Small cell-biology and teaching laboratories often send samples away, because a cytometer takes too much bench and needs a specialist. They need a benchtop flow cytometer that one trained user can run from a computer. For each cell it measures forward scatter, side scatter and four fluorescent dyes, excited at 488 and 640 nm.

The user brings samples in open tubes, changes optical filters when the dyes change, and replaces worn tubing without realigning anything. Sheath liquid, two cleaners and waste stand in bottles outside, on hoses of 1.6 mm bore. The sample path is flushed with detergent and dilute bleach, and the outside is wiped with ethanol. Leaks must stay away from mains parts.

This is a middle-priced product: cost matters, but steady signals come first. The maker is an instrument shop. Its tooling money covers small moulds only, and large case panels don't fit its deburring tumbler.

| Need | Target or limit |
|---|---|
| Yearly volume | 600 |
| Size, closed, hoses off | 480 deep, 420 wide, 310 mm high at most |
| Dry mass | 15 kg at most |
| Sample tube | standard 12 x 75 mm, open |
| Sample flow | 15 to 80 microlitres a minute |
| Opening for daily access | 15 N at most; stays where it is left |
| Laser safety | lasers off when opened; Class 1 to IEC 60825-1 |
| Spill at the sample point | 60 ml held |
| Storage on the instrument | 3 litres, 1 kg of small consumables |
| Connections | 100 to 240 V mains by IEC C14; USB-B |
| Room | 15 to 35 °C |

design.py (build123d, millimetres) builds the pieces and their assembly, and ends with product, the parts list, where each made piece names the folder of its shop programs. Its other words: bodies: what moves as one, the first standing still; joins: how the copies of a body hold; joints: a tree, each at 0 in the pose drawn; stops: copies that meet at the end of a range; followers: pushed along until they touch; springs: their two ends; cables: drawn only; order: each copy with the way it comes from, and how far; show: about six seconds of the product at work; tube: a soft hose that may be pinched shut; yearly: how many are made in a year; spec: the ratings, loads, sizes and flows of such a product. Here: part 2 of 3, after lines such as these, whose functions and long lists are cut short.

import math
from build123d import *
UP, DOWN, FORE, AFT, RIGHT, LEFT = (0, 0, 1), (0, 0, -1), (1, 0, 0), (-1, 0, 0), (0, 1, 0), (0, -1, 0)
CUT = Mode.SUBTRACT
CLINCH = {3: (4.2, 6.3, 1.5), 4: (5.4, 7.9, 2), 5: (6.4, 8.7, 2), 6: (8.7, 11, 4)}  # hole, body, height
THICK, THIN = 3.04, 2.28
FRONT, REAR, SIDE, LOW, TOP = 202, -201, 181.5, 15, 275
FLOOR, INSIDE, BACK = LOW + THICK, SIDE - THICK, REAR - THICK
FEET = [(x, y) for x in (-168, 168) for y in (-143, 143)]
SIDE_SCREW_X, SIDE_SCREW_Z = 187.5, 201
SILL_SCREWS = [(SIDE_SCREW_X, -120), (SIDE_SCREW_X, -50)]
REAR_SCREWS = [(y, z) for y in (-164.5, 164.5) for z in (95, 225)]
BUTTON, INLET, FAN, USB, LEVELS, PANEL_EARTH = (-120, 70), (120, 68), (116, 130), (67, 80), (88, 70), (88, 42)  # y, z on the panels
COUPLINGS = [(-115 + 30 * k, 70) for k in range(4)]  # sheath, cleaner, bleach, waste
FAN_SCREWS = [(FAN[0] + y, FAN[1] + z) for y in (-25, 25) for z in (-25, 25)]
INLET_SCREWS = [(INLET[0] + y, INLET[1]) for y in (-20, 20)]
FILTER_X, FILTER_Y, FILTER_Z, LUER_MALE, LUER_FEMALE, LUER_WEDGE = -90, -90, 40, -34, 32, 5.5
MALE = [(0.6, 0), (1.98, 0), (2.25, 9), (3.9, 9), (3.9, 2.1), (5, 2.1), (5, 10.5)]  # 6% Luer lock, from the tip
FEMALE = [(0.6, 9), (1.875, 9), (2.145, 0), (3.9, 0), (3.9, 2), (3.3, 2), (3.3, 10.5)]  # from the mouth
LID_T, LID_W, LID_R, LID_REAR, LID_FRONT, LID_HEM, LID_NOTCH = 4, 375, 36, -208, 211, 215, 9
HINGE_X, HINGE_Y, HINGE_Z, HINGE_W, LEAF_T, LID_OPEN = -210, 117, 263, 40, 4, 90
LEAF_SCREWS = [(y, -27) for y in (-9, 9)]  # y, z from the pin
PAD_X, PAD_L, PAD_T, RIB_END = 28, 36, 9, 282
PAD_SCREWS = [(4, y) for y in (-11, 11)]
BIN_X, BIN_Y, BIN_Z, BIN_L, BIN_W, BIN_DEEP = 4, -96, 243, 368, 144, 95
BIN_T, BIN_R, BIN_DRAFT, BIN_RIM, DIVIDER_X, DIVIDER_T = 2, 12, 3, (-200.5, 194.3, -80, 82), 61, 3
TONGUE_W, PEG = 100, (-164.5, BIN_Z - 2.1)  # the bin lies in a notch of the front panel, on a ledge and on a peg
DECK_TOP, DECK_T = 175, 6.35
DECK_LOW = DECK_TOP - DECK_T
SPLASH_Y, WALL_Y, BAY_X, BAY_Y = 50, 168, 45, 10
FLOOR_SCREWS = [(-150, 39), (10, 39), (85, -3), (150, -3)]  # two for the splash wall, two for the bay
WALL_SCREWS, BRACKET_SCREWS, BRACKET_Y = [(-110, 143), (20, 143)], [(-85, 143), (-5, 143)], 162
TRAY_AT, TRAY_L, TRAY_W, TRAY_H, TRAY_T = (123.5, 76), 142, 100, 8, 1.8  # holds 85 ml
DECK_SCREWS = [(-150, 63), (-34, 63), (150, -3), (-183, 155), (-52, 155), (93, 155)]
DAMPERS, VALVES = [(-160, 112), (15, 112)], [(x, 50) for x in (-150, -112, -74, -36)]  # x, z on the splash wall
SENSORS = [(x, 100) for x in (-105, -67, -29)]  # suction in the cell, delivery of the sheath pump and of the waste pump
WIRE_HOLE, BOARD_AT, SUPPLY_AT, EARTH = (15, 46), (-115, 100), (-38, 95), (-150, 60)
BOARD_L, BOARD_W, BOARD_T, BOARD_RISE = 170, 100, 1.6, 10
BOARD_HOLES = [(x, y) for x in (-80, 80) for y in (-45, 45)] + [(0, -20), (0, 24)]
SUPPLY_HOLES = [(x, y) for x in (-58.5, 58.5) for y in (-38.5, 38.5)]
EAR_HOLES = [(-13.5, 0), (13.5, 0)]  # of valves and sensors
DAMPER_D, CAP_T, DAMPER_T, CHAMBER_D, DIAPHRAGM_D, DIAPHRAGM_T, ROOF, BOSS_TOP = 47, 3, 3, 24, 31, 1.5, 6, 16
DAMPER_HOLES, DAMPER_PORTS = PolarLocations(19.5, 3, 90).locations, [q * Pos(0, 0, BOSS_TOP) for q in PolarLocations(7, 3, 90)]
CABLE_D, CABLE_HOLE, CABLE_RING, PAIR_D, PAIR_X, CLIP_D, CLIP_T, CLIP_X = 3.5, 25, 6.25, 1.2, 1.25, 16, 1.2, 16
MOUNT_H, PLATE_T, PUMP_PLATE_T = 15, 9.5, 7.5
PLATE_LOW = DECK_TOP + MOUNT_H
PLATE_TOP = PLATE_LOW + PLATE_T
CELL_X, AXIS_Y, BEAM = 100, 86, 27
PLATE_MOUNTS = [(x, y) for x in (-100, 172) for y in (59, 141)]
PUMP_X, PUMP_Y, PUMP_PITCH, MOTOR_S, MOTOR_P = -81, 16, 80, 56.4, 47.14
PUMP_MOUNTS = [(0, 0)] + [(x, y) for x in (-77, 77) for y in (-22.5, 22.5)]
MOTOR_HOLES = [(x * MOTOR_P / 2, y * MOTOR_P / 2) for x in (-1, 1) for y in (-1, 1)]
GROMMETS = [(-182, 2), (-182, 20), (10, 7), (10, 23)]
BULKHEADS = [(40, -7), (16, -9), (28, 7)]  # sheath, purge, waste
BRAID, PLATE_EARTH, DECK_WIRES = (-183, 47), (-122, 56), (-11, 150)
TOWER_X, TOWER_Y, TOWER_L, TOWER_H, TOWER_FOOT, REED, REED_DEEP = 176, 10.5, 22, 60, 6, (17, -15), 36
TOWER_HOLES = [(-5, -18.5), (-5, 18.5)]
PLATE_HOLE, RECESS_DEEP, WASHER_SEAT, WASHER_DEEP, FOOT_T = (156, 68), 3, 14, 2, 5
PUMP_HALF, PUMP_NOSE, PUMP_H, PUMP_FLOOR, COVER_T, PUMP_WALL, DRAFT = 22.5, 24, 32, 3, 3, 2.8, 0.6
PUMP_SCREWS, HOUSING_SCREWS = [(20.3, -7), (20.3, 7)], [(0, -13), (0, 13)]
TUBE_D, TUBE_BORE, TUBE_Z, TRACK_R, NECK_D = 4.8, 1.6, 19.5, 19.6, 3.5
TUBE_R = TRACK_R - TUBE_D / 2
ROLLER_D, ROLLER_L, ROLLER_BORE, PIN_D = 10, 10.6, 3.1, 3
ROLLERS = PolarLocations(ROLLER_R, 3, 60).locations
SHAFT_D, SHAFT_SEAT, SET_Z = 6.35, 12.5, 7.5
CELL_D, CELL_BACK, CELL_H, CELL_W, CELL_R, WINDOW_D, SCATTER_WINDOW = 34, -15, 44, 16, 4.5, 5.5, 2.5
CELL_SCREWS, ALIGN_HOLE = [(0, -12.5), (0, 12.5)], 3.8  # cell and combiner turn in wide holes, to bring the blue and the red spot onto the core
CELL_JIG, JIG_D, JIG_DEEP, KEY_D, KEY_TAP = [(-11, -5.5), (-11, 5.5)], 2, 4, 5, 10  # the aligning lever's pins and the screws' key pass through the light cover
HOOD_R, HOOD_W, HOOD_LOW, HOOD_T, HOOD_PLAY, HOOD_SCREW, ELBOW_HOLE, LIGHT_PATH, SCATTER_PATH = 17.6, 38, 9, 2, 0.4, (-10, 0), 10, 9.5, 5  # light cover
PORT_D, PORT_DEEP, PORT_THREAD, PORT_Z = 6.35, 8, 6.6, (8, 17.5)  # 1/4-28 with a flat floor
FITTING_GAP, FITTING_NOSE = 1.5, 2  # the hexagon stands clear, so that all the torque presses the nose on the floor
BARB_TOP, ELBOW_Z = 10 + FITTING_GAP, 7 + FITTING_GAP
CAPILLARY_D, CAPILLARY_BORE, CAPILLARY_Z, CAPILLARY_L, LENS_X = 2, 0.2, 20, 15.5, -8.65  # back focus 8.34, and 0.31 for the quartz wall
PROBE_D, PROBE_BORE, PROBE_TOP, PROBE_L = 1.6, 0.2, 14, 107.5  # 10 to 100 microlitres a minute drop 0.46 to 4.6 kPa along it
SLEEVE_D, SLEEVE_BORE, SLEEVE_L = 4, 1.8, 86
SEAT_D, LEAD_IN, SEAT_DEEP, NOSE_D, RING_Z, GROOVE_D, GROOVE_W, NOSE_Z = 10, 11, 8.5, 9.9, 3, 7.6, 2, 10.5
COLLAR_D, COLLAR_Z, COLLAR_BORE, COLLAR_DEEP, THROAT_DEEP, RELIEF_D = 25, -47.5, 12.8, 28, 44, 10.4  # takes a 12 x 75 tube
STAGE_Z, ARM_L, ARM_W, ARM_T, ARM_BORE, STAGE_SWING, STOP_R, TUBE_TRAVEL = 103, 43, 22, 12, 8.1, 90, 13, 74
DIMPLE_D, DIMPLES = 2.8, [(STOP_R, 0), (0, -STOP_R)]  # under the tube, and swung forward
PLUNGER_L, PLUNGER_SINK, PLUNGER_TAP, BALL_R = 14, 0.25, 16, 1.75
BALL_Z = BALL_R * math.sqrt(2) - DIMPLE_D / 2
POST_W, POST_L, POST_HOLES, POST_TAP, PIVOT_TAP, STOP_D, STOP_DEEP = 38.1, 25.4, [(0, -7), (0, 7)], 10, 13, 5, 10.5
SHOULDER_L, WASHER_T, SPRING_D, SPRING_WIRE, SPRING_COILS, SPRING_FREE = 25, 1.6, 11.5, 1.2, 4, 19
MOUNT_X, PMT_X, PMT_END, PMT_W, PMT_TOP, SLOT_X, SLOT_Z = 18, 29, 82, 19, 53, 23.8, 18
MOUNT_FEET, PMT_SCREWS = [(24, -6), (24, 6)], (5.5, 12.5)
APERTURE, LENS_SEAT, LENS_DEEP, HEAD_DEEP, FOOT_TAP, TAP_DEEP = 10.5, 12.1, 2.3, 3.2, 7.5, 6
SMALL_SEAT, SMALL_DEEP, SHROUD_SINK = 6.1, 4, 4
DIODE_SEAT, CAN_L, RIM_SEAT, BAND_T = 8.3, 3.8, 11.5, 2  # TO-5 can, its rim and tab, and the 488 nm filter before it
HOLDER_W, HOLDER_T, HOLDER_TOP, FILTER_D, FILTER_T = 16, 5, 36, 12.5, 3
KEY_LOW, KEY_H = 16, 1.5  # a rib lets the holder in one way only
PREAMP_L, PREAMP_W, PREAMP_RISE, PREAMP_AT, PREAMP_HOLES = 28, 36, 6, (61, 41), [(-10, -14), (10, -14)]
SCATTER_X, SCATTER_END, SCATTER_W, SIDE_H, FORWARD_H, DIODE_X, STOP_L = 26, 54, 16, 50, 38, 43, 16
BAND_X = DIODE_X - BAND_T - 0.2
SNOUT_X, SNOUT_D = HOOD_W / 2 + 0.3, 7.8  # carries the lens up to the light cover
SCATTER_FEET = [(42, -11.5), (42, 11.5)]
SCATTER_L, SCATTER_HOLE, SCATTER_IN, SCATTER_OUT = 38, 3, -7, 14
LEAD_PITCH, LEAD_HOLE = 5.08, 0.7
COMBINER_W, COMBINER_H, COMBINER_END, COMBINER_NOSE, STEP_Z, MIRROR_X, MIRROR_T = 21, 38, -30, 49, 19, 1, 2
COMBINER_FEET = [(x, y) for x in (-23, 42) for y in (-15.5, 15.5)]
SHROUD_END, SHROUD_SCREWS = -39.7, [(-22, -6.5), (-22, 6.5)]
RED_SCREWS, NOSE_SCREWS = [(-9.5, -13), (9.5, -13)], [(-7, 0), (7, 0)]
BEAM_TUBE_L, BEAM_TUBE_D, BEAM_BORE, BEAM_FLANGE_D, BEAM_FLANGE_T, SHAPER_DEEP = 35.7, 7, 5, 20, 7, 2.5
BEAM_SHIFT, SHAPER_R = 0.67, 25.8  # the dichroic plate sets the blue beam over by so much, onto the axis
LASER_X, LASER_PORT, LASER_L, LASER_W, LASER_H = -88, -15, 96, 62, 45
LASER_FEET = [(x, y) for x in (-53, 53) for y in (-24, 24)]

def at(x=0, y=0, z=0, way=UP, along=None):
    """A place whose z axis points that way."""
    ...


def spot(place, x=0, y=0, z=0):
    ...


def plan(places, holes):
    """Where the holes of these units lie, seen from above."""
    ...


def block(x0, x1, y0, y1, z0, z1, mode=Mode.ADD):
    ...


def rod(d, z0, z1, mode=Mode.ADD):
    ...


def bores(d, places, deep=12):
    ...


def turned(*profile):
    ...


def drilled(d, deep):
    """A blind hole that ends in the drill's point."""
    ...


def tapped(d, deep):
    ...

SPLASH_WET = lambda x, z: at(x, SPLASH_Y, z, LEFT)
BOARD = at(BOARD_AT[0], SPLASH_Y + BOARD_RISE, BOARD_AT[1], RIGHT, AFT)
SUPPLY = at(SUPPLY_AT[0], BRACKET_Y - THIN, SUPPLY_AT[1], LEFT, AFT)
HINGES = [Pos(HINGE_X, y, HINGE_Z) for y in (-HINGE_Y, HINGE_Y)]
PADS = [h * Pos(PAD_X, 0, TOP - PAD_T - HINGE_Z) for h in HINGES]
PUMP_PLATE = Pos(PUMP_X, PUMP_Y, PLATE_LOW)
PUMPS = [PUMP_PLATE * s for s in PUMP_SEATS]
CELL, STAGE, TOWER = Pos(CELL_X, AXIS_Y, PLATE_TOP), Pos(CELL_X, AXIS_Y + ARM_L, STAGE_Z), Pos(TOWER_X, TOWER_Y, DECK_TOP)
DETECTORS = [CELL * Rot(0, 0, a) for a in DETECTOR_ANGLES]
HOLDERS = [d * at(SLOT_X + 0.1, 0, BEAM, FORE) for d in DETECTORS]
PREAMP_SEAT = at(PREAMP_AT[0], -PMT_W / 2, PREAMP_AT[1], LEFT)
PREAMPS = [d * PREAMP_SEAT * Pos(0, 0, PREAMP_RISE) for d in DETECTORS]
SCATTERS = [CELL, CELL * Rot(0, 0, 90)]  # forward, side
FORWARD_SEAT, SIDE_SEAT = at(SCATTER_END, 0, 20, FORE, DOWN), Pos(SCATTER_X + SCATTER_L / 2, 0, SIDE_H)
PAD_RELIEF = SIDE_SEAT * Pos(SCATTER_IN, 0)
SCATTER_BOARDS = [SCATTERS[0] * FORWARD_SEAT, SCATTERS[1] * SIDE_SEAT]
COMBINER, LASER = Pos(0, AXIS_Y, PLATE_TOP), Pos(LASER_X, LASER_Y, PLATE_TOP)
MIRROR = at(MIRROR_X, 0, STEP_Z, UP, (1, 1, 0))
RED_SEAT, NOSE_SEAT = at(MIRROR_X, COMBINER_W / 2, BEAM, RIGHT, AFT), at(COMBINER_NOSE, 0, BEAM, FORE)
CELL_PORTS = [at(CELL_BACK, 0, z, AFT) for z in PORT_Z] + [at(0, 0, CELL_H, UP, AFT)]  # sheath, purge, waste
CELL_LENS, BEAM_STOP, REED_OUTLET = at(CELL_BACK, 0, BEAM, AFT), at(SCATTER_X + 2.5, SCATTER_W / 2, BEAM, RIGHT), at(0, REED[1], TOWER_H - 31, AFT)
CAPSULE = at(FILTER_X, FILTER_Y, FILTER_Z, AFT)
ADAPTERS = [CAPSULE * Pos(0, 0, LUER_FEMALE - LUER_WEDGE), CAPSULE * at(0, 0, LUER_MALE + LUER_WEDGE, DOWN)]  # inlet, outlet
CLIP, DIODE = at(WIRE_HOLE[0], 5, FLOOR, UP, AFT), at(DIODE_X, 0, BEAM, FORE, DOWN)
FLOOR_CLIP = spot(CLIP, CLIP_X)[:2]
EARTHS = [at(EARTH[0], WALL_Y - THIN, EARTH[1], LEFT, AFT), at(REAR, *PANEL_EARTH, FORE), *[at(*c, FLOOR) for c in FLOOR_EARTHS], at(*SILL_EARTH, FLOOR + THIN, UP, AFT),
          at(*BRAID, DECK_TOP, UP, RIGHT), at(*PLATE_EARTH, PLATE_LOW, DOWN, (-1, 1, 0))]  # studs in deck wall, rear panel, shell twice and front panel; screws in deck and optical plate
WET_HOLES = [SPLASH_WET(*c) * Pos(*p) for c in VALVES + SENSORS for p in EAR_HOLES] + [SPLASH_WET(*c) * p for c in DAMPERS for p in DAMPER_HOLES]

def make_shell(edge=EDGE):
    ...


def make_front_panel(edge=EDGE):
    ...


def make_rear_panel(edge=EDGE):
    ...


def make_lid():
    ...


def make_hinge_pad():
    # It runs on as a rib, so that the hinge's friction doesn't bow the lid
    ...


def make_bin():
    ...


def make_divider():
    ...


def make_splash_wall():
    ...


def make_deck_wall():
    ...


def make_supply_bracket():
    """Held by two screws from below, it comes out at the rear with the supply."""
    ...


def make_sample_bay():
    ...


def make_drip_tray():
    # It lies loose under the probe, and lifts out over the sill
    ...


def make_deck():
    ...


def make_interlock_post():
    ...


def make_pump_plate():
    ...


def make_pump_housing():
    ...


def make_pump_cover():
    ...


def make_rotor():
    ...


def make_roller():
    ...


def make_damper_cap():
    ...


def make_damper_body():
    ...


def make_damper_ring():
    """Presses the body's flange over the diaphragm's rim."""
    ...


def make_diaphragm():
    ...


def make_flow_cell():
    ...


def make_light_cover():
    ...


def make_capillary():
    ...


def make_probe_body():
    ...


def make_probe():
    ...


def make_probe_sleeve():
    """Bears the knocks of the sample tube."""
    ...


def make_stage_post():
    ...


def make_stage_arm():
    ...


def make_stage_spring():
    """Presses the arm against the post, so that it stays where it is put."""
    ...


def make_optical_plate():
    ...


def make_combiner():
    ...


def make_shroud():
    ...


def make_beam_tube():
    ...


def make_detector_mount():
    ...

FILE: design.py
def make_filter_holder():
    middle, foot, mouth = Plane.XY.offset(HOLDER_T / 2), SLOT_Z + 0.3 - BEAM, PMT_TOP - BEAM
    with BuildPart() as p:
        with BuildSketch(middle):
            with Locations((0, foot)):
                RectangleRounded(HOLDER_W, HOLDER_TOP - foot, 3.5, align=(Align.CENTER, Align.MIN))
        extrude(amount=HOLDER_T / 2, both=True, taper=1)
        with BuildSketch(middle):  # a cap lies over the slot and shuts the light out
            with Locations((0, mouth + 1)):
                Rectangle(PMT_W, 2)
        extrude(amount=HOLDER_T / 2 + 4, both=True, taper=1)
        block(-1, 1, KEY_LOW, mouth + 1, -KEY_H, 0)
        with BuildSketch(Plane.YZ):  # lead-in
            Polygon((foot, 0), (foot + 1.5, 0), (foot, 1.5), align=None)
            Polygon((foot, HOLDER_T), (foot, HOLDER_T - 1.5), (foot + 1.5, HOLDER_T), align=None)
        extrude(amount=HOLDER_W, both=True, mode=CUT)
        with BuildSketch(Plane.XY.offset(HOLDER_T)):
            for low, high in ((8.2, mouth - 1.7), (mouth + 3.5, HOLDER_TOP - 1.7)):
                with Locations((0, (low + high) / 2)):
                    RectangleRounded(HOLDER_W - 3.4, high - low, 2)
        extrude(amount=-FILTER_T - 0.2, taper=1, mode=CUT)
        rod(FILTER_D + 0.2, HOLDER_T - FILTER_T - 0.2, HOLDER_T, CUT)
        rod(APERTURE, 0, HOLDER_T, CUT)
    return p.part


def scatter_housing(height, board_seat):
    with BuildPart() as p:
        with BuildSketch() as s:
            with Locations(((SCATTER_X + SCATTER_END) / 2, 0)):
                Rectangle(SCATTER_END - SCATTER_X, SCATTER_W)
            with Locations((SCATTER_FEET[0][0], 0)):
                SlotCenterToCenter(2 * SCATTER_FEET[1][1], 8, rotation=90)
            fillet(s.vertices().filter_by(lambda v: abs(v.Y) < 9 and SCATTER_X + 1 < v.X < SCATTER_END - 1), 3.3)
        extrude(amount=FOOT_T)
        block(SCATTER_X, SCATTER_END, -SCATTER_W / 2, SCATTER_W / 2, 0, height)
        bores(3.4, SCATTER_FEET)
        with Locations(at(0, 0, BEAM, FORE)):  # snout, lens seat, light path
            rod(SNOUT_D, SNOUT_X, SCATTER_X)
            rod(SMALL_SEAT, SNOUT_X, SNOUT_X + SMALL_DEEP, CUT)
            rod(SCATTER_PATH, SNOUT_X, SCATTER_END, CUT)
            rod(DIODE_SEAT, BAND_X, SCATTER_END, CUT)
            rod(RIM_SEAT, DIODE_X + CAN_L, SCATTER_END, CUT)
        with Locations(board_seat * Pos(SCATTER_HOLE, 0)):
            tapped(3, TAP_DEEP)
    return p.part


def make_side_scatter_housing():
    with BuildPart() as p:
        add(scatter_housing(SIDE_H, SIDE_SEAT))
        with Locations(PAD_RELIEF):  # room under the board's solder pads
            drilled(8, 1)
    return p.part


def make_forward_scatter_housing():
    with BuildPart() as p:
        add(scatter_housing(FORWARD_H, FORWARD_SEAT))
        with Locations(BEAM_STOP):  # a black pin lies across here, in the plane in which the capillary fans the direct beam
            rod(2.05, -STOP_L, 0, CUT)
    return p.part


def board(length, width, holes):
    with BuildPart() as p:
        block(-length / 2, length / 2, -width / 2, width / 2, 0, BOARD_T)
        bores(3.2, holes)
    return p.part


def make_main_board():
    return board(BOARD_L, BOARD_W, BOARD_HOLES)


def make_preamp_board():
    return board(PREAMP_L, PREAMP_W, PREAMP_HOLES)


def make_scatter_board():
    with BuildPart() as p:
        add(board(SCATTER_L, SCATTER_W, [(SCATTER_HOLE, 0)]))
        bores(LEAD_HOLE, [(SCATTER_IN + s * LEAD_PITCH / 2, 0) for s in (-1, 1)])
    return p.part


# ---------------------------------------------------------------- bought parts
def socket(across, top, deep):
    with BuildPart() as p:
        with BuildSketch(Plane.XY.offset(top)):
            RegularPolygon(across / 2, 6, major_radius=False)
        extrude(amount=-deep)
    return p.part


def make_screw(d, length, kind="cap"):
    r, k, key = {"cap": {2.5: (2.25, 2.5, 2), 3: (2.75, 3, 2.5), 4: (3.5, 4, 3)}, "pan": {3: (2.8, 2.4, 0)},
                 "button": {3: (2.85, 1.65, 2), 4: (3.8, 2.2, 2.5), 5: (4.75, 2.75, 3), 6: (5.25, 3.3, 4)}}[kind][d]
    with BuildPart() as p:
        with BuildSketch(Plane.XZ):
            with BuildLine():
                edge, crown = {"cap": (0.9 * k, 0.9 * r), "pan": (0.45 * k, 0.55 * r), "button": (0.15 * k, 0.42 * r)}[kind]
                Polyline((crown, k), (0, k), (0, -length), (0.39 * d, -length), (d / 2, 0.12 * d - length), (d / 2, 0), (r, 0), (r, edge))
                RadiusArc((r, edge), (crown, k), -1.2 * r)
            make_face()
        revolve(axis=Axis.Z)
        if key:
            add(socket(key, k, 0.55 * k), mode=CUT)
        else:
            with PolarLocations(0, 2, angular_range=180):
                block(-1.5, 1.5, -0.35, 0.35, 1, k, CUT)
    return p.part


def make_countersunk_screw():
    with BuildPart() as p:
        add(turned((0, 0), (3.36, 0), (1.5, -1.86), (1.5, -10), (0, -10)))
        add(socket(2, 0, 1.3), mode=CUT)
    return p.part


def make_set_screw():
    with BuildPart() as p:
        rod(3, -4, 0)
        add(socket(1.5, 0, 1.5), mode=CUT)
    return p.part


def make_shoulder_screw():
    with BuildPart() as p:
        add(turned((0, -11), (3, -11), (3, -2.6), (2.29, -2.6), (2.29, 0), (4, 0), (4, SHOULDER_L), (0, SHOULDER_L)))
        rod(13, SHOULDER_L, SHOULDER_L + 5.5)
        add(socket(4, SHOULDER_L + 5.5, 3.3), mode=CUT)
    return p.part


def make_ring(d, bore, z0, z1):
    """Washers, inserts, bearing rings; without a bore pins, studs and discs."""
    with BuildPart() as p:
        rod(d, z0, z1)
        if bore:
            rod(bore, z0, z1, CUT)
    return p.part


def make_nut(d, across, height):
    with BuildPart() as p:
        add(socket(across, height, height))
        rod(d, 0, height, CUT)
    return p.part


def make_lock_nut():
    with BuildPart() as p:
        add(make_nut(4, 7, 3.2))
        add(make_ring(6.3, 4, 3.2, 5))
    return p.part


def make_clinch_nut(d):
    hole, body, height = CLINCH[d]
    return turned((d / 2, -0.9), (hole / 2, -0.9), (hole / 2, 0), (body / 2, 0), (body / 2, height), (d / 2, height))


def make_standoff():
    with BuildPart() as p:
        add(socket(5.5, PREAMP_RISE, PREAMP_RISE))
        rod(3, -6, 0)
        rod(3, 1.5, PREAMP_RISE, CUT)
    return p.part


def make_foot():
    with BuildPart() as p:
        add(turned((3.2, 0), (18.5, 0), (17, -LOW), (6.5, -LOW), (6.5, -5.6), (3.2, -5.6)))
        fillet(p.edges().group_by(Axis.Z)[0].sort_by(SortBy.LENGTH)[-1], 2.5)
    return p.part


def make_rubber_mount():
    return turned((0, -10), (2, -10), (2, 0), (7.5, 0), (7.5, MOUNT_H), (2, MOUNT_H), (2, MOUNT_H - 4), (0, MOUNT_H - 4))


def make_grommet(hole, bore, outside, panel):
    r, lip = hole / 2, outside / 2
    return turned((bore / 2, 2), (lip, 2), (lip, 0), (r, 0), (r, -panel), (lip, -panel), (lip, -panel - 2), (bore / 2, -panel - 2))


def make_cable_seal():
    with BuildPart() as p:
        add(make_grommet(CABLE_HOLE + 1.4, 0, 28, DECK_T))  # squeezed by the deck
        bores(CABLE_D, PolarLocations(CABLE_RING, 8).locations)
        bores(PAIR_D, [(-PAIR_X, 0), (PAIR_X, 0)])
    return p.part


def make_plunger_body():
    return turned((0, -PLUNGER_L), (2.5, -PLUNGER_L), (3, 0.5 - PLUNGER_L), (3, -0.5), (2.5, 0), (1.7, 0), (1.7, -0.2), (1.8, -0.2), (1.8, -8.6), (0, -8.6))


def make_ball():
    with BuildPart() as p:
        Sphere(BALL_R)
    return p.part


def make_cable_clip():
    with BuildPart() as p:
        block(0, CLIP_X + 5, -5, 5, 0, 2 * CLIP_T)
        with Locations(at(0, 0, CLIP_D / 2 + CLIP_T, RIGHT)):
            rod(CLIP_D + 2 * CLIP_T, -5, 5)
            rod(CLIP_D, -5, 5, CUT)
        bores(4.4, [(CLIP_X, 0)])
    return p.part


def make_fixed_leaf():
    with BuildPart() as p:
        face = BACK - HINGE_X
        block(face - LEAF_T, face, -HINGE_W / 2, HINGE_W / 2, -35, -6)
        for s in (-1, 1):
            block(face - LEAF_T, face, s * 10, s * HINGE_W / 2, -6, -4)
            with Locations(at(way=RIGHT)):
                rod(11, s * 10, s * HINGE_W / 2)
        with Locations(at(way=RIGHT)):
            rod(5, -10, 10)
        bores(4.3, [at(0, y, z, AFT) for y, z in LEAF_SCREWS])
    return p.part


def make_moving_leaf():
    top = TOP - PAD_T - HINGE_Z
    with BuildPart() as p:
        block(6.5, PAD_X + 17, -HINGE_W / 2, HINGE_W / 2, top - LEAF_T, top)
        block(0, 6.5, -9.9, 9.9, top - LEAF_T, top)
        block(-8, 0, -9.9, 9.9, HINGE_X + LEAF_T - BACK, top)  # this lug meets the fixed leaf
        with Locations(at(way=RIGHT)):
            rod(11, -9.9, 9.9)
            rod(5.04, -10, 10, CUT)
        bores(4.3, [(PAD_X + x, y) for x, y in PAD_SCREWS])
    return p.part


def make_motor():
    with BuildPart() as p:
        block(-MOTOR_S / 2, MOTOR_S / 2, -MOTOR_S / 2, MOTOR_S / 2, -41, 0)
        chamfer(p.edges().filter_by(Axis.Z), 4)
        rod(38.1, 0, 1.6)
        rod(SHAFT_D + 0.1, -4, 1.6, CUT)
        with Locations(*MOTOR_HOLES):
            rod(5.1, -5, 0, CUT)
            block(-4.8, 4.8, -4.8, 4.8, -41, -5, CUT)
        with GridLocations(0, 1.6, 1, 4), Locations(at(0, 0, -33, FORE)):
            rod(1.5, 0, MOTOR_S / 2 + 0.5)  # leads
    return p.part


def make_motor_shaft():
    with BuildPart() as p:
        rod(SHAFT_D, -3.9, 21)
        block(SHAFT_D / 2 - 0.5, 4, -4, 4, 6, 21, CUT)
    return p.part


def make_pump_tube():
    end = PUMP_NOSE - PUMP_WALL - 1.3
    with BuildPart() as p:
        with BuildLine():
            Line((end, -TUBE_R), (0, -TUBE_R))
            ThreePointArc((0, -TUBE_R), (-TUBE_R, 0), (0, TUBE_R))
            Line((0, TUBE_R), (end, TUBE_R))
        with BuildSketch(Plane((end, -TUBE_R, 0), z_dir=AFT)):
            Circle(TUBE_D / 2)
            Circle(TUBE_BORE / 2, mode=CUT)
        sweep()
    return p.part


def make_connector():
    inner = -PUMP_WALL - 0.3
    return turned((0.5, -10), (0.85, -10), (1, inner - 1), (2.3, inner - 1), (2.3, inner), (NECK_D / 2, inner), (NECK_D / 2, 0), (5, 0), (5, 8),
                  (4, 8), (4, 14), (1, 14), (0.85, 20), (0.5, 20))


def make_fitting(kind="barb"):
    gap = 0 if kind == "union" else FITTING_GAP
    with BuildPart() as p:
        add(socket(7.9, gap + 4, 4))
        rod(PORT_D, -9 if kind == "union" else FITTING_NOSE - PORT_DEEP, gap)
        rod(*((2, -15, 0) if kind == "union" else (5, -PORT_DEEP, 0)))
        if kind == "elbow":
            rod(5, 0, BARB_TOP)
            with Locations(at(0, 0, ELBOW_Z, FORE)):
                rod(2, 2, 10)
                rod(1.2, 0, 10, CUT)
            rod(1.2, -PORT_DEEP, ELBOW_Z + 0.5, CUT)
        elif kind != "plug":
            rod(2, 0, gap + 10)
            rod(1.2, -15, gap + 10, CUT)
    return p.part


def make_coupling():
    with BuildPart() as p:
        add(socket(16, 3, 3))
        add(turned((0, -20), (0.85, -20), (1, -13), (6, -13), (6, 0), (7.5, 0), (7.5, 13), (0, 13)))
        rod(8, 2, 13, CUT)
        rod(1.2, -20, 2, CUT)
        block(-5, 5, 6, 11, 9, 12)  # thumb latch
    return p.part


def make_wall_unit(barbs, height):
    """Valve or pressure sensor: two ears, barbs upward, two pins on its end."""
    with BuildPart() as p:
        block(-17, 17, -8, 8, 0, 3)
        block(-10, 10, -8, 8, 0, 16)
        rod(15, 0, height)
        bores(3.4, EAR_HOLES)
        with GridLocations(6.5, 0, barbs, 1), Locations(at(0, 8, 10, RIGHT)):
            rod(2, 0, 7)
            rod(1.2, -3, 7, CUT)
        with GridLocations(2.5, 0, 2, 1):
            rod(0.8, height, height + 4)
    return p.part


def make_sheath_filter():
    """Female in, male out."""
    return turned(*[(r, LUER_MALE + z) for r, z in MALE], (12.5, -19), (12.5, 19), *[(r, LUER_FEMALE - z) for r, z in FEMALE[::-1]])


def make_adapter(luer):
    return turned(*luer, (1, 10.5), (0.85, 17.5), (0.6, 17.5))


def make_filter_clip():
    rise = FILTER_Z - FLOOR
    with BuildPart() as p:
        block(-7, 7, -6, 6, 0, rise)
        with Locations(at(0, 0, rise, FORE)):
            rod(26, -7, 7)
            rod(24.8, -7, 7, CUT)
        block(-7, 7, -5.4, 5.4, 0.6, rise, CUT)
        block(-7, 7, -15, 15, rise + 7, rise + 15, CUT)
        bores(4.3, [(0, 0)], 1)
    return p.part


def make_lens(d, bulge):
    with BuildPart() as p:
        with BuildSketch(Plane.XZ):
            with BuildLine():
                TangentArc((0, 1.5 + bulge), (d / 2, 1.5), tangent=(1, 0))
                Polyline((d / 2, 1.5), (d / 2, 0), (0, 0), (0, 1.5 + bulge))
            make_face()
        revolve(axis=Axis.Z)
    return p.part


def make_beam_shaper():
    """A hollow cylinder face: the spot becomes about 70 microns across the flow and 10 along it."""
    with BuildPart() as p:
        rod(6, 0, 2)
        bores(2 * SHAPER_R, [at(0, 0, 1.8 + SHAPER_R, RIGHT)])
    return p.part


def make_dichroic():
    with BuildPart() as p:
        block(-MIRROR_T, 0, -16.5, 14.5, 0, COMBINER_H - STEP_Z)
    return p.part


def make_photomultiplier():
    with BuildPart() as p:
        block(PMT_X, PMT_END, -PMT_W / 2, PMT_W / 2, 2, PMT_TOP)
        with Locations(at(PMT_X, 0, BEAM, AFT)):
            rod(11, -1, 0, CUT)  # window
        with Locations(*[at(PMT_X, 0, z, AFT) for z in PMT_SCREWS], *[PREAMP_SEAT * Pos(*c) for c in PREAMP_HOLES]):
            rod(3, -7, 0, CUT)
    return p.part


def make_photodiode():
    """TO-5: can, rim with its tab, leads on a circle of 5.08. The lead beside the tab is the anode, and goes to ground."""
    with BuildPart() as p:
        rod(8.2, 0, CAN_L)
        rod(9.2, CAN_L, CAN_L + 0.4)
        with Locations(Rot(0, 0, 45)):
            block(0, 5.4, -0.4, 0.4, CAN_L, CAN_L + 0.4)
        with GridLocations(LEAD_PITCH, 0, 2, 1):
            rod(0.5, CAN_L, 13.5)
    return p.part


def make_reed_switch():
    """Each of its two contacts has a twin lead."""
    with BuildPart() as p:
        rod(6, 0, 25)
        with GridLocations(2 * PAIR_X, 0, 2, 1):
            rod(PAIR_D, 25, 30)
    return p.part


def make_blue_laser():
    with BuildPart() as p:
        block(-LASER_L / 2, LASER_L / 2, -LASER_W / 2, LASER_W / 2, 0, LASER_H)
        chamfer(p.edges().group_by(Axis.Z)[-1], 0.8)
        block(-LASER_L / 2 - 9, LASER_L / 2 + 9, -LASER_W / 2, LASER_W / 2, 0, 5)
        bores(4.5, LASER_FEET)
        with Locations(at(LASER_L / 2, LASER_PORT, BEAM, FORE)):
            rod(4, -3, 0, CUT)
        block(-LASER_L / 2 - 6, 0, -15, 15, 21, 33)  # D-sub socket
    return p.part


def make_laser_plug():
    with BuildPart() as p:
        with BuildSketch():
            Polygon((0, -16), (0, 16), (-9, 16), (-9, 10.5), (-38, 10.5), (-42, 6), (-42, -6), (-38, -10.5), (-9, -10.5), (-9, -16), align=None)
        extrude(amount=7.5, both=True)
        with Locations((-30, -6.5, 7.5), (-30, 6.5, 7.5)):
            rod(4.5, -1, 0, CUT)
    return p.part


def make_red_laser():
    with BuildPart() as p:
        block(-13, 13, -17, 9, 0, 5)
        rod(11, 0, 13)
        block(-10, 10, -9.5, 9.5, 13, 35)
        bores(3.4, RED_SCREWS)
        rod(4, 0, 2, CUT)
    return p.part


def make_supply():
    with BuildPart() as p:
        block(-79.5, 62.5, -48.5, 48.5, 0, 30)
        block(-79.5, 79.5, -48.5, 48.5, 0, 1.5)
        block(62.5, 79.5, -46, 22, 22.5, 29.5)  # terminal cover
        block(62.5, 78.3, -46, 22, 22.5, 28.3, CUT)
        block(62.5, 77.5, -46, 22, 0, 17)
        with Locations((71, -12.25)), GridLocations(0, 9.5, 1, 7):
            rod(6.6, 17, 19.5)  # L, N, earth, minus twice, plus twice
        with Locations(*SUPPLY_HOLES):
            rod(3, 0, 3.5, CUT)
    return p.part


def make_inlet():
    """IEC 60320 C14 with switch and a drawer for a 5 x 20 fuse, T 3.15 A."""
    with BuildPart() as p:
        with BuildSketch():
            RectangleRounded(31, 51.5, 2)
            SlotOverall(50, 10)
        extrude(amount=3)
        with BuildSketch():
            RectangleRounded(27.1, 47.1, 2.3)
        extrude(amount=-24)
        block(-12.3, 12.3, -21.8, -5.2, -13.5, 3, CUT)
        with Locations((-7, -15.5), (7, -15.5), (0, -11.5)):
            block(-1, 1, -2, 2, -32, 1.5)
        with Locations((0, 14)), GridLocations(8, 7, 2, 2):  # tabs of the switch
            block(-0.4, 0.4, -2.4, 2.4, -32, -24)
        block(-9, 9, 8, 20, 0, 5.5)
        with Locations((-20, 0, 3), (20, 0, 3)):
            CounterSinkHole(1.7, 3.36, counter_sink_angle=90)
    return p.part


def make_inlet_boot():
    """Stretched over the inlet, it sheds drips past the live tabs."""
    with BuildPart() as p:
        with BuildSketch():
            RectangleRounded(29.5, 49.5, 3.5)
            RectangleRounded(27, 47, 2.3, mode=CUT)
        extrude(amount=45)
    return p.part


def make_level_socket():
    return turned((0, -16), (3, -16), (3, -10), (4, -10), (4, 0), (5.5, 0), (5.5, 2), (4, 2), (4, 9), (2.8, 9), (2.8, 2), (0, 2))


def make_fan_frame():
    with BuildPart() as p:
        block(-30, 30, -30, 30, 0, 25)
        fillet(p.edges().filter_by(Axis.Z), 4)
        block(-30, 30, -30, 30, 4, 21, CUT)
        rod(59.6, 0, 25)
        rod(57, 0, 25, CUT)
        rod(31, 0, 2)
        rod(3, 0, 20)
        with PolarLocations(0, 3, 90):
            block(0, 29, -1.5, 1.5, 0, 2)
        bores(4.3, GridLocations(50, 50, 2, 2).local_locations, 25)
    return p.part


def make_fan_rotor():
    with BuildPart() as p:
        rod(31, 2.5, 24)
        rod(3.06, 2.5, 20.2, CUT)
        with PolarLocations(20.5, 7), Locations((0, 0, 13)):
            Box(12.5, 1, 19, rotation=(35, 0, 0))
    return p.part


def make_button_body():
    with BuildPart() as p:
        add(turned((0, -26), (7, -26), (7, -15), (8, -15), (8, 0), (9, 0), (9, 1.2), (8.2, 2), (6.1, 2), (6.1, -3), (0, -3)))
        with GridLocations(8, 0, 2, 1):
            block(-0.25, 0.25, -1.4, 1.4, -33, -26)
    return p.part


def make_earth_tag():
    with BuildPart() as p:
        rod(8.5, 0, 0.8)
        block(0, 9, -1.7, 1.7, 0, 0.8)
        with Locations(at(0, 0, 2, FORE)):
            rod(4.9, 7.8, 18.3)
        bores(4.3, [(0, 0)])
    return p.part


def make_sample_tube():
    with BuildPart() as p:
        rod(12, 0, 75)
        fillet(p.edges().group_by(Axis.Z)[0], 5.5)
        offset(amount=-0.9, openings=p.faces().sort_by(Axis.Z)[-1])
    return p.part


def make_o_ring():
    with BuildPart() as p:
        Torus(4.25, 0.75)
    return p.part


if __name__ == "__main__":
    def on(places, piece, *spots):
        """Copies of a piece at each spot of each place."""
        return [q * (s if isinstance(s, Location) else Pos(*s)) * piece for q in places for s in spots or [(0, 0)]]

    FLIP = Rot(180, 0, 0)
    raised = lambda spots, z, turn=Location(): [(s if isinstance(s, Location) else Pos(*s)) * Pos(0, 0, z) * turn for s in spots]
    rear = lambda spots, x, way=AFT: [at(x, y, z, way, RIGHT if way == FORE else LEFT) for y, z in spots]
    leaf_spots = [(c + y, HINGE_Z + z) for c in (-HINGE_Y, HINGE_Y) for y, z in LEAF_SCREWS]
    pump_mounts = plan([PUMP_PLATE], PUMP_MOUNTS)
    mount_tops = raised(PLATE_MOUNTS, PLATE_TOP - WASHER_DEEP) + raised(pump_mounts, PLATE_LOW + PUMP_PLATE_T)
    dampers = [SPLASH_WET(*c) for c in DAMPERS]
    nut3, nut4, nut6, washer = make_clinch_nut(3), make_clinch_nut(4), make_clinch_nut(6), make_ring(12, 4.3, 0, 1)
    hex4, stud, lens6 = make_nut(4, 7, 3.2), make_ring(4, 0, 0, 10), make_lens(6, 0.96)
    plain4, clip_top = make_ring(9, 4.3, 0, 0.8), CLIP * Pos(CLIP_X, 0, 2 * CLIP_T)
    button = at(FRONT, *BUTTON, FORE)

    assembly = Compound(children=[
        Location() * make_shell(),  # Shell-1
        *on(rear(REAR_SCREWS, REAR + THICK, FORE), nut4),  # Shell nut

        *on(raised([c for c in FEET if c[1] < 0], FLOOR) + raised([c for c in FEET if c[1] > 0], FLOOR + THIN), nut6),  # Foot nut
        *on(raised(FEET, LOW), make_foot()),  # Foot
        *on(raised(FEET, LOW - 5.6, FLIP), make_screw(6, 16, "button")),  # Foot screw
        *on(raised(FLOOR_SCREWS + SILL_SCREWS + WALL_SCREWS, FLOOR + THIN), nut4),  # Floor nut
        *on(raised(FLOOR_SCREWS + SILL_SCREWS + WALL_SCREWS, LOW, FLIP), make_screw(4, 8, "button")),  # Floor screw
        Pos(FRONT, 0, 0) * make_front_panel(),  # Front panel-1
        *on([at(SIDE_SCREW_X, s * (INSIDE - THIN), SIDE_SCREW_Z, (0, -s, 0)) for s in (-1, 1)], make_clinch_nut(5)),  # Side nut
        *on([at(SIDE_SCREW_X, s * SIDE, SIDE_SCREW_Z, (0, s, 0)) for s in (-1, 1)], make_screw(5, 10, "button")),  # Side screw
        button * make_button_body(),  # Button body-1
        button * make_ring(12, 0, -0.5, 2.3),  # Power button-1
        button * Pos(0, 0, -THIN - 3) * make_nut(16, 18, 3),  # Button nut-1
        Pos(BACK, 0, 0) * make_rear_panel(),  # Rear panel-1
        *on(rear(REAR_SCREWS, BACK), make_screw(4, 10, "button")),  # Rear screw
        *on(rear(COUPLINGS, BACK), make_coupling()),  # Coupling
        *on(rear(COUPLINGS, REAR, FORE), make_nut(12, 16, 3)),  # Coupling nut
        *on(rear([INLET], BACK), make_inlet()),  # Mains inlet
        at(REAR, *INLET, FORE) * make_inlet_boot(),  # Inlet boot-1
        at(BACK, *LEVELS, AFT) * make_level_socket(),  # Level socket-1
        at(REAR, *LEVELS, FORE) * make_nut(8, 11, 2.5),  # Socket nut-1
        *on(rear(INLET_SCREWS, REAR, FORE), nut3),  # Inlet nut
        *on(rear(INLET_SCREWS, BACK - 3), make_countersunk_screw()),  # Inlet screw
        at(REAR, *FAN, FORE) * make_fan_frame(),  # Fan frame-1
        at(REAR, *FAN, FORE) * make_fan_rotor(),  # Fan rotor-1
        *on(rear(FAN_SCREWS, BACK), make_screw(4, 14, "button")),  # Fan screw
        *on(rear(FAN_SCREWS, REAR + 4, FORE), make_lock_nut()),  # Fan nut
        Pos(0, 0, TOP) * make_lid(),  # Lid-1
        at(LID_FRONT - LID_T, TOWER_Y + REED[1], LID_HEM + 18, AFT) * make_ring(12, 0, 0, 4),  # Magnet-1
        *on(PADS, make_hinge_pad()),  # Hinge pad
        *on(PADS, make_ring(5, 4, -6, 0), *raised(PAD_SCREWS, 0, FLIP)),  # Pad insert
        *on(PADS, make_screw(4, 10, "button"), *raised(PAD_SCREWS, -LEAF_T, FLIP)),  # Pad screw
        *on(HINGES, make_fixed_leaf()),  # Fixed leaf
        *on(HINGES, make_moving_leaf()),  # Moving leaf
        *on(rear(leaf_spots, REAR, FORE), nut4),  # Hinge nut
        *on(rear(leaf_spots, BACK - LEAF_T), make_screw(4, 10, "button")),  # Hinge screw
        at(REAR, *PEG, FORE) * make_ring(4.2, 3, 0, 10),  # Bin peg-1
        Pos(BIN_X, BIN_Y, BIN_Z) * make_bin(),  # Bin-1
        *on([Pos(BIN_X + x, BIN_Y, BIN_Z) for x in (-DIVIDER_X, DIVIDER_X)], make_divider()),  # Divider

        Pos(0, SPLASH_Y, 0) * make_splash_wall(),  # Splash wall-1
        *on(raised(WET_HOLES, -THIN, FLIP), nut3),  # Wall nut
        *on(raised(WET_HOLES[:-6], 3), make_screw(3, 8)),  # Valve screw
        *on(raised(WET_HOLES[-6:], CAP_T + DAMPER_T + THIN), make_screw(3, 12)),  # Damper screw
        *on([SPLASH_WET(*c) for c in VALVES], make_wall_unit(3, 42)),  # Valve
        SPLASH_WET(*SENSORS[0]) * make_wall_unit(2, 20),  # Pressure sensor-1
        *on([SPLASH_WET(*c) for c in SENSORS[1:]], make_wall_unit(2, 20)),  # Delivery sensor
        *on(dampers, make_damper_cap()),  # Damper cap
        *on(raised(dampers, CAP_T), make_diaphragm()),  # Diaphragm
        *on(raised(dampers, CAP_T), make_damper_body()),  # Damper body
        *on(raised(dampers, CAP_T + DAMPER_T), make_damper_ring()),  # Damper ring
        *on(raised(dampers[:1], CAP_T), make_fitting(), *DAMPER_PORTS[::2]) + on(raised(dampers[1:], CAP_T), make_fitting(), *DAMPER_PORTS),  # Damper barb
        dampers[0] * Pos(0, 0, CAP_T) * DAMPER_PORTS[1] * make_fitting("plug"),  # Damper plug-1
        SPLASH_WET(*WIRE_HOLE) * make_grommet(CABLE_HOLE, 19, 31, THIN),  # Wall grommet-1
        *on([BOARD], make_ring(4.2, 3, 0, BOARD_RISE), *raised(BOARD_HOLES, -BOARD_RISE)),  # Board standoff
        BOARD * make_main_board(),  # Main board-1
        *on([BOARD], make_screw(3, 6), *raised(BOARD_HOLES, BOARD_T)),  # Board screw
        Pos(0, WALL_Y, 0) * make_deck_wall(),  # Deck wall-1
        Pos(0, BRACKET_Y, 0) * make_supply_bracket(),  # Supply bracket-1
        *on(raised(BRACKET_SCREWS, FLOOR + 2 * THIN), nut4),  # Bracket nut
        *on(raised(BRACKET_SCREWS, LOW, FLIP), make_screw(4, 10, "button")),  # Bracket screw
        SUPPLY * make_supply(),  # Power supply-1
        *on([SUPPLY], make_screw(3, 5, "button"), *raised(SUPPLY_HOLES, -THIN, FLIP)),  # Supply screw
        *on([q * Pos(0, 0, -t) for q, t in zip(EARTHS, (THIN, THICK, THICK, THICK, THIN))] + raised([(FILTER_X, FILTER_Y), FLOOR_CLIP], LOW), stud),  # Stud
        *on(raised(EARTHS[:5], 1.3) + [Pos(FILTER_X, FILTER_Y, FLOOR + 0.6)] + raised([clip_top], 0.8), hex4),  # Stud nut
        *on(EARTHS, make_ring(8, 4.3, 0, 0.5)),  # Toothed washer
        *on(raised(EARTHS, 0.5), make_earth_tag()),  # Earth tag
        *on(raised(EARTHS[5:], 1.3), make_screw(4, 8)),  # Earth screw
        CLIP * make_cable_clip(),  # Cable clip-1
        clip_top * plain4,  # Clip washer-1
        Pos(BAY_X, BAY_Y, 0) * make_sample_bay(),  # Sample bay-1
        Pos(*TRAY_AT, FLOOR) * make_drip_tray(),  # Drip tray-1
        Pos(FILTER_X, FILTER_Y, FLOOR) * make_filter_clip(),  # Filter clip-1
        CAPSULE * make_sheath_filter(),  # Sheath filter-1
        ADAPTERS[0] * make_adapter(MALE),  # Inlet adapter-1
        ADAPTERS[1] * make_adapter(FEMALE),  # Outlet adapter-1

        Pos(0, 0, DECK_LOW) * make_deck(),  # Deck-1
        *on(raised(DECK_SCREWS, DECK_LOW - THIN, FLIP), nut4),  # Deck nut
        *on(raised(DECK_SCREWS, DECK_TOP), make_screw(4, 12)),  # Deck screw
        *on(raised(GROMMETS, DECK_TOP), make_grommet(8, 5, 10, DECK_T)),  # Deck grommet
        Pos(*DECK_WIRES, DECK_TOP) * make_cable_seal(),  # Cable grommet-1
        *on(raised(BULKHEADS, DECK_TOP), make_fitting("union")),  # Bulkhead union
        *on(raised(PLATE_MOUNTS + pump_mounts, DECK_TOP), make_rubber_mount()),  # Rubber mount
        *on(mount_tops, washer),  # Mount washer
        *on(raised(mount_tops, 1), make_screw(4, 12)),  # Mount screw
        TOWER * make_interlock_post(),  # Interlock post-1
        TOWER * at(*REED, TOWER_H, DOWN) * make_reed_switch(),  # Reed switch-1
        *on([TOWER], plain4, *raised(TOWER_HOLES, TOWER_FOOT)),  # Interlock washer
        *on([TOWER], make_screw(4, 12), *raised(TOWER_HOLES, TOWER_FOOT + 0.8)),  # Interlock screw
        STAGE * make_stage_post(),  # Stage post-1
        *on([STAGE], make_screw(4, 14), *raised(POST_HOLES, DECK_TOP - STAGE_Z)),  # Post screw
        STAGE * Pos(-STOP_R, 0, -10) * make_ring(STOP_D, 0, 0, 20),  # Stop pin-1
        STAGE * at(*DIMPLES[0], PLUNGER_SINK, DOWN) * make_plunger_body(),  # Detent body-1
        STAGE * Pos(*DIMPLES[0], BALL_Z) * make_ball(),  # Detent ball-1
        STAGE * make_stage_arm(),  # Stage arm-1
        STAGE * Pos(0, 0, -ARM_T - WASHER_T) * make_ring(16, 8.4, 0, WASHER_T),  # Stage washer-1
        STAGE * Pos(0, 0, -SHOULDER_L) * make_stage_spring(),  # Stage spring-1
        STAGE * FLIP * make_shoulder_screw(),  # Stage pivot-1
        Pos(CELL_X, AXIS_Y, STAGE_Z) * make_sample_tube(),  # Sample tube-1

        PUMP_PLATE * make_pump_plate(),  # Pump plate-1
        *on(raised(PUMPS, -PUMP_PLATE_T), make_motor()),  # Motor
        *on(raised(PUMPS, -PUMP_PLATE_T), make_motor_shaft()),  # Motor shaft
        *on(PUMPS, make_screw(4, 12), *raised(MOTOR_HOLES, -PUMP_PLATE_T - 5, FLIP)),  # Motor screw
        *on(PUMPS, make_pump_housing()),  # Pump housing
        *on(PUMPS, make_screw(3, 8), *raised(HOUSING_SCREWS, PUMP_FLOOR)),  # Housing screw
        *on(PUMPS, make_rotor()),  # Rotor
        *on(PUMPS, make_set_screw(), at(SHAFT_D / 2 + 3.5, 0, SET_Z, FORE)),  # Set screw
        *on(PUMPS, make_roller(), *raised(ROLLERS, TUBE_Z - ROLLER_L / 2)),  # Roller
        *on(PUMPS, make_ring(PIN_D, 0, 0, 16), *raised(ROLLERS, TUBE_Z - 8)),  # Roller pin
        *on(raised(PUMPS, TUBE_Z), make_pump_tube()),  # Pump tube
        *on(PUMPS, make_connector(), *[at(PUMP_NOSE, y, TUBE_Z, FORE) for y in (-TUBE_R, TUBE_R)]),  # Tube connector
        *on(raised(PUMPS, PUMP_H), make_pump_cover()),  # Pump cover
        *on(raised(PUMPS, PUMP_H - 1), make_ring(9, 6.2, 0, 4)),  # Bearing outer ring
        *on(raised(PUMPS, PUMP_H - 1), make_ring(5.6, 4, 0, 4)),  # Bearing inner ring
        *on(PUMPS, make_screw(3, 40, "pan"), *raised(PUMP_SCREWS, PUMP_H + COVER_T)),  # Pump screw

        Pos(0, 0, PLATE_LOW) * make_optical_plate(),  # Optical plate-1
        CELL * make_flow_cell(),  # Flow cell-1
        *on([CELL], make_ring(7, 3.2, 0, 0.5), *raised(CELL_SCREWS, FOOT_T)),  # Cell washer
        *on([CELL], make_screw(3, 10), *raised(CELL_SCREWS, FOOT_T + 0.5)),  # Cell screw
        CELL * make_light_cover(),  # Light cover-1
        CELL * Pos(*HOOD_SCREW, CELL_H + HOOD_T) * make_screw(3, 8, "button"),  # Cover screw-1
        *on([CELL], make_screw(KEY_D, 8, "button"), *raised(CELL_SCREWS, CELL_H + HOOD_T)),  # Keyhole screw
        CELL * Pos(0, 0, CAPILLARY_Z) * make_capillary(),  # Capillary-1
        CELL * at(LENS_X, 0, BEAM, AFT) * lens6,  # Focusing lens-1
        *on([CELL], make_fitting(), *CELL_PORTS[:2]),  # Cell barb
        CELL * CELL_PORTS[2] * make_fitting("elbow"),  # Cell elbow-1
        CELL * make_probe_body(),  # Probe body-1
        CELL * Pos(0, 0, PROBE_TOP - PROBE_L) * make_probe(),  # Probe-1
        CELL * Pos(0, 0, COLLAR_Z + THROAT_DEEP - SLEEVE_L) * make_probe_sleeve(),  # Probe sleeve-1
        CELL * Pos(0, 0, RING_Z) * make_o_ring(),  # O-ring-1
        LASER * make_blue_laser(),  # Blue laser-1
        LASER * Pos(-LASER_L / 2 - 6, 0, BEAM) * make_laser_plug(),  # Laser plug-1
        *on([LASER], make_screw(4, 12), *raised(LASER_FEET, 5)),  # Laser screw
        COMBINER * make_combiner(),  # Combiner-1
        *on([COMBINER], make_screw(3, 10), *raised(COMBINER_FEET, FOOT_T)),  # Combiner screw
        COMBINER * MIRROR * make_dichroic(),  # Dichroic-1
        COMBINER * make_shroud(),  # Shroud-1
        *on([COMBINER], make_screw(3, 20), *raised(SHROUD_SCREWS, SHROUD_SINK, FLIP)),  # Shroud screw
        COMBINER * RED_SEAT * make_red_laser(),  # Red laser-1
        *on([COMBINER * RED_SEAT], make_screw(3, 10), *raised(RED_SCREWS, 5)),  # Red laser screw
        COMBINER * NOSE_SEAT * make_beam_tube(),  # Beam tube-1
        COMBINER * NOSE_SEAT * at(0, 0, SHAPER_DEEP, DOWN) * make_beam_shaper(),  # Beam shaper-1
        *on([COMBINER * NOSE_SEAT], make_screw(2.5, 12), *raised(NOSE_SCREWS, BEAM_FLANGE_T)),  # Beam tube screw
        *on(DETECTORS, make_detector_mount()),  # Detector mount
        *on(DETECTORS, make_screw(3, 16), *raised(MOUNT_FEET, -PLATE_T, FLIP)),  # Detector screw
        *on(DETECTORS, make_lens(12, 1.92), at(MOUNT_X + 0.25, 0, BEAM, FORE)),  # Collection lens
        *on(DETECTORS, make_photomultiplier()),
        *on(DETECTORS, make_screw(3, 12), *[at(MOUNT_X + HEAD_DEEP, 0, z, AFT) for z in PMT_SCREWS]),
        *on(HOLDERS, make_filter_holder()),  # Filter holder
        *on(raised(HOLDERS, HOLDER_T - FILTER_T - 0.2), make_ring(FILTER_D, 0, 0, FILTER_T)),  # Optical filter
        *on(PREAMPS, make_standoff(), *raised(PREAMP_HOLES, -PREAMP_RISE)),  # Preamp standoff
        *on(PREAMPS, make_preamp_board()),  # Preamp board
        *on(PREAMPS, make_screw(3, 5), *raised(PREAMP_HOLES, BOARD_T)),  # Preamp screw
        SCATTERS[0] * make_forward_scatter_housing(),  # Forward scatter housing-1
        SCATTERS[1] * make_side_scatter_housing(),  # Side scatter housing-1
        *on(SCATTERS, make_screw(3, 10), *raised(SCATTER_FEET, FOOT_T)),  # Scatter screw
        *on(SCATTERS, lens6, at(SNOUT_X + SMALL_DEEP, 0, BEAM, AFT)),  # Scatter lens
        *on(SCATTERS, make_ring(8, 0, 0, BAND_T), at(BAND_X, 0, BEAM, FORE)),  # Scatter filter
        *on(SCATTERS, make_photodiode(), DIODE),
        SCATTERS[0] * BEAM_STOP * Pos(0, 0, -STOP_L) * make_ring(2, 0, 0, STOP_L),  # Beam stop-1
        *on(SCATTER_BOARDS, make_scatter_board()),  # Scatter board
        *on(SCATTER_BOARDS, make_screw(3, 6), (SCATTER_HOLE, 0, BOARD_T)),  # Scatter board screw
    ])


# ---------------------------------------------------------------- hoses and cables
def end(place, z=0, lead=10):
    """The end of a line on a barb or terminal, and its straight lead."""
    return [spot(place, z=z), spot(place, z=z + lead)]


def line(d, colour, start, way, finish, kind="plastic"):
    points = [Vector(p) for p in (*start, *way, *finish[::-1])]
    near = lambda k: points[min(max(k, 0), len(points) - 1)]
    heading = [(near(k + 1) - near(k - 1)).normalized() for k in range(len(points))]
    return {"d": d, "finish": f"{colour} {kind}", "through": [["frame", tuple(p), tuple(h)] for p, h in zip(points, heading)]}


def hoses():
    valve = lambda k, port: end(SPLASH_WET(*VALVES[k]) * at(6.5 * (port - 1), 8, 10, RIGHT), 7)  # ports: open at rest, common, shut at rest
    damper = lambda k, port: end(SPLASH_WET(*DAMPERS[k]) * DAMPER_PORTS[port], CAP_T + BARB_TOP)  # port 0 is on top, and is the way out
    sensor = lambda k, side: end(SPLASH_WET(*SENSORS[k]) * at(3.25 * side, 8, 10, RIGHT), 7)
    bottle = lambda k: end(at(BACK, *COUPLINGS[k], FORE), 20)
    pump = lambda k, side: end(PUMPS[k] * at(PUMP_NOSE, side * TUBE_R, TUBE_Z, FORE), 20, 7)
    above, below = (lambda k: end(Pos(*BULKHEADS[k], DECK_TOP), 10)), (lambda k: end(at(*BULKHEADS[k], DECK_TOP, DOWN), 15))
    through = lambda k: [(*GROMMETS[k], z) for z in (200, 180, 160)]
    runs = {"blue": [(bottle(0), [(-135, -40, 80)], valve(1, 0)), (pump(0, 1), through(0) + [(-170, 0, 100), (-116, 22, 84)], valve(1, 1)),
                     (pump(0, -1), through(1) + [(-165, 14, 142), (-90, 24, 138)], sensor(1, -1)), (sensor(1, 1), [(-66, 10, 126), (-150, -36, 92), (-160, -78, 48)], end(ADAPTERS[0], 17.5)),
                     (end(ADAPTERS[1], 17.5), [(-30, -55, 70), (-120, -14, 104)], damper(0, 2)), (damper(0, 0), [(-135, -4, 118), (-95, 8, 86)], valve(2, 1)),
                     (valve(2, 0), [(-50, 15, 90), (25, -5, 125)], below(0)), (end(CELL * CELL_PORTS[0], BARB_TOP, 7), [(54, 64, 211), (28, 36, 209), (32, -4, 206)], above(0))],
            "red": [(end(CELL * CELL_PORTS[2] * at(0, 0, ELBOW_Z, FORE), 10), [(50, 72, 246), (30, 52, 236), (22, 22, 218)], above(2)),
                    (below(2), [(-20, 8, 105)], valve(3, 0)), (valve(3, 1), [(-15, 18, 90)], damper(1, 1)),
                    (pump(1, -1), through(2), damper(1, 0)), (pump(1, 1), through(3) + [(-6, 30, 140)], sensor(2, 1)),
                    (sensor(2, -1), [(-38, 12, 126), (-110, -20, 75)], bottle(3))],
            "clear": [(bottle(1), [(-160, -10, 78)], valve(0, 0)), (bottle(2), [(-148, 0, 72)], valve(0, 2)), (valve(0, 1), [(-128, 34, 88)], valve(1, 2)),
                      (valve(2, 2), [(-20, 20, 80)], damper(1, 2)), (below(1), [(-20, -2, 134), (-85, 18, 132)], sensor(0, 1)),
                      (sensor(0, -1), [(-108, 14, 122), (-60, 8, 84)], valve(3, 2)),  # the purge line stands still in a run, and so carries the cell's own pressure
                      (end(CELL * CELL_PORTS[1], BARB_TOP, 7), [(52, 66, 216), (24, 40, 214), (17, 12, 226)], above(1))]}
    return [line(3.2, colour, *run, "plastic hose") for colour in runs for run in runs[colour]]
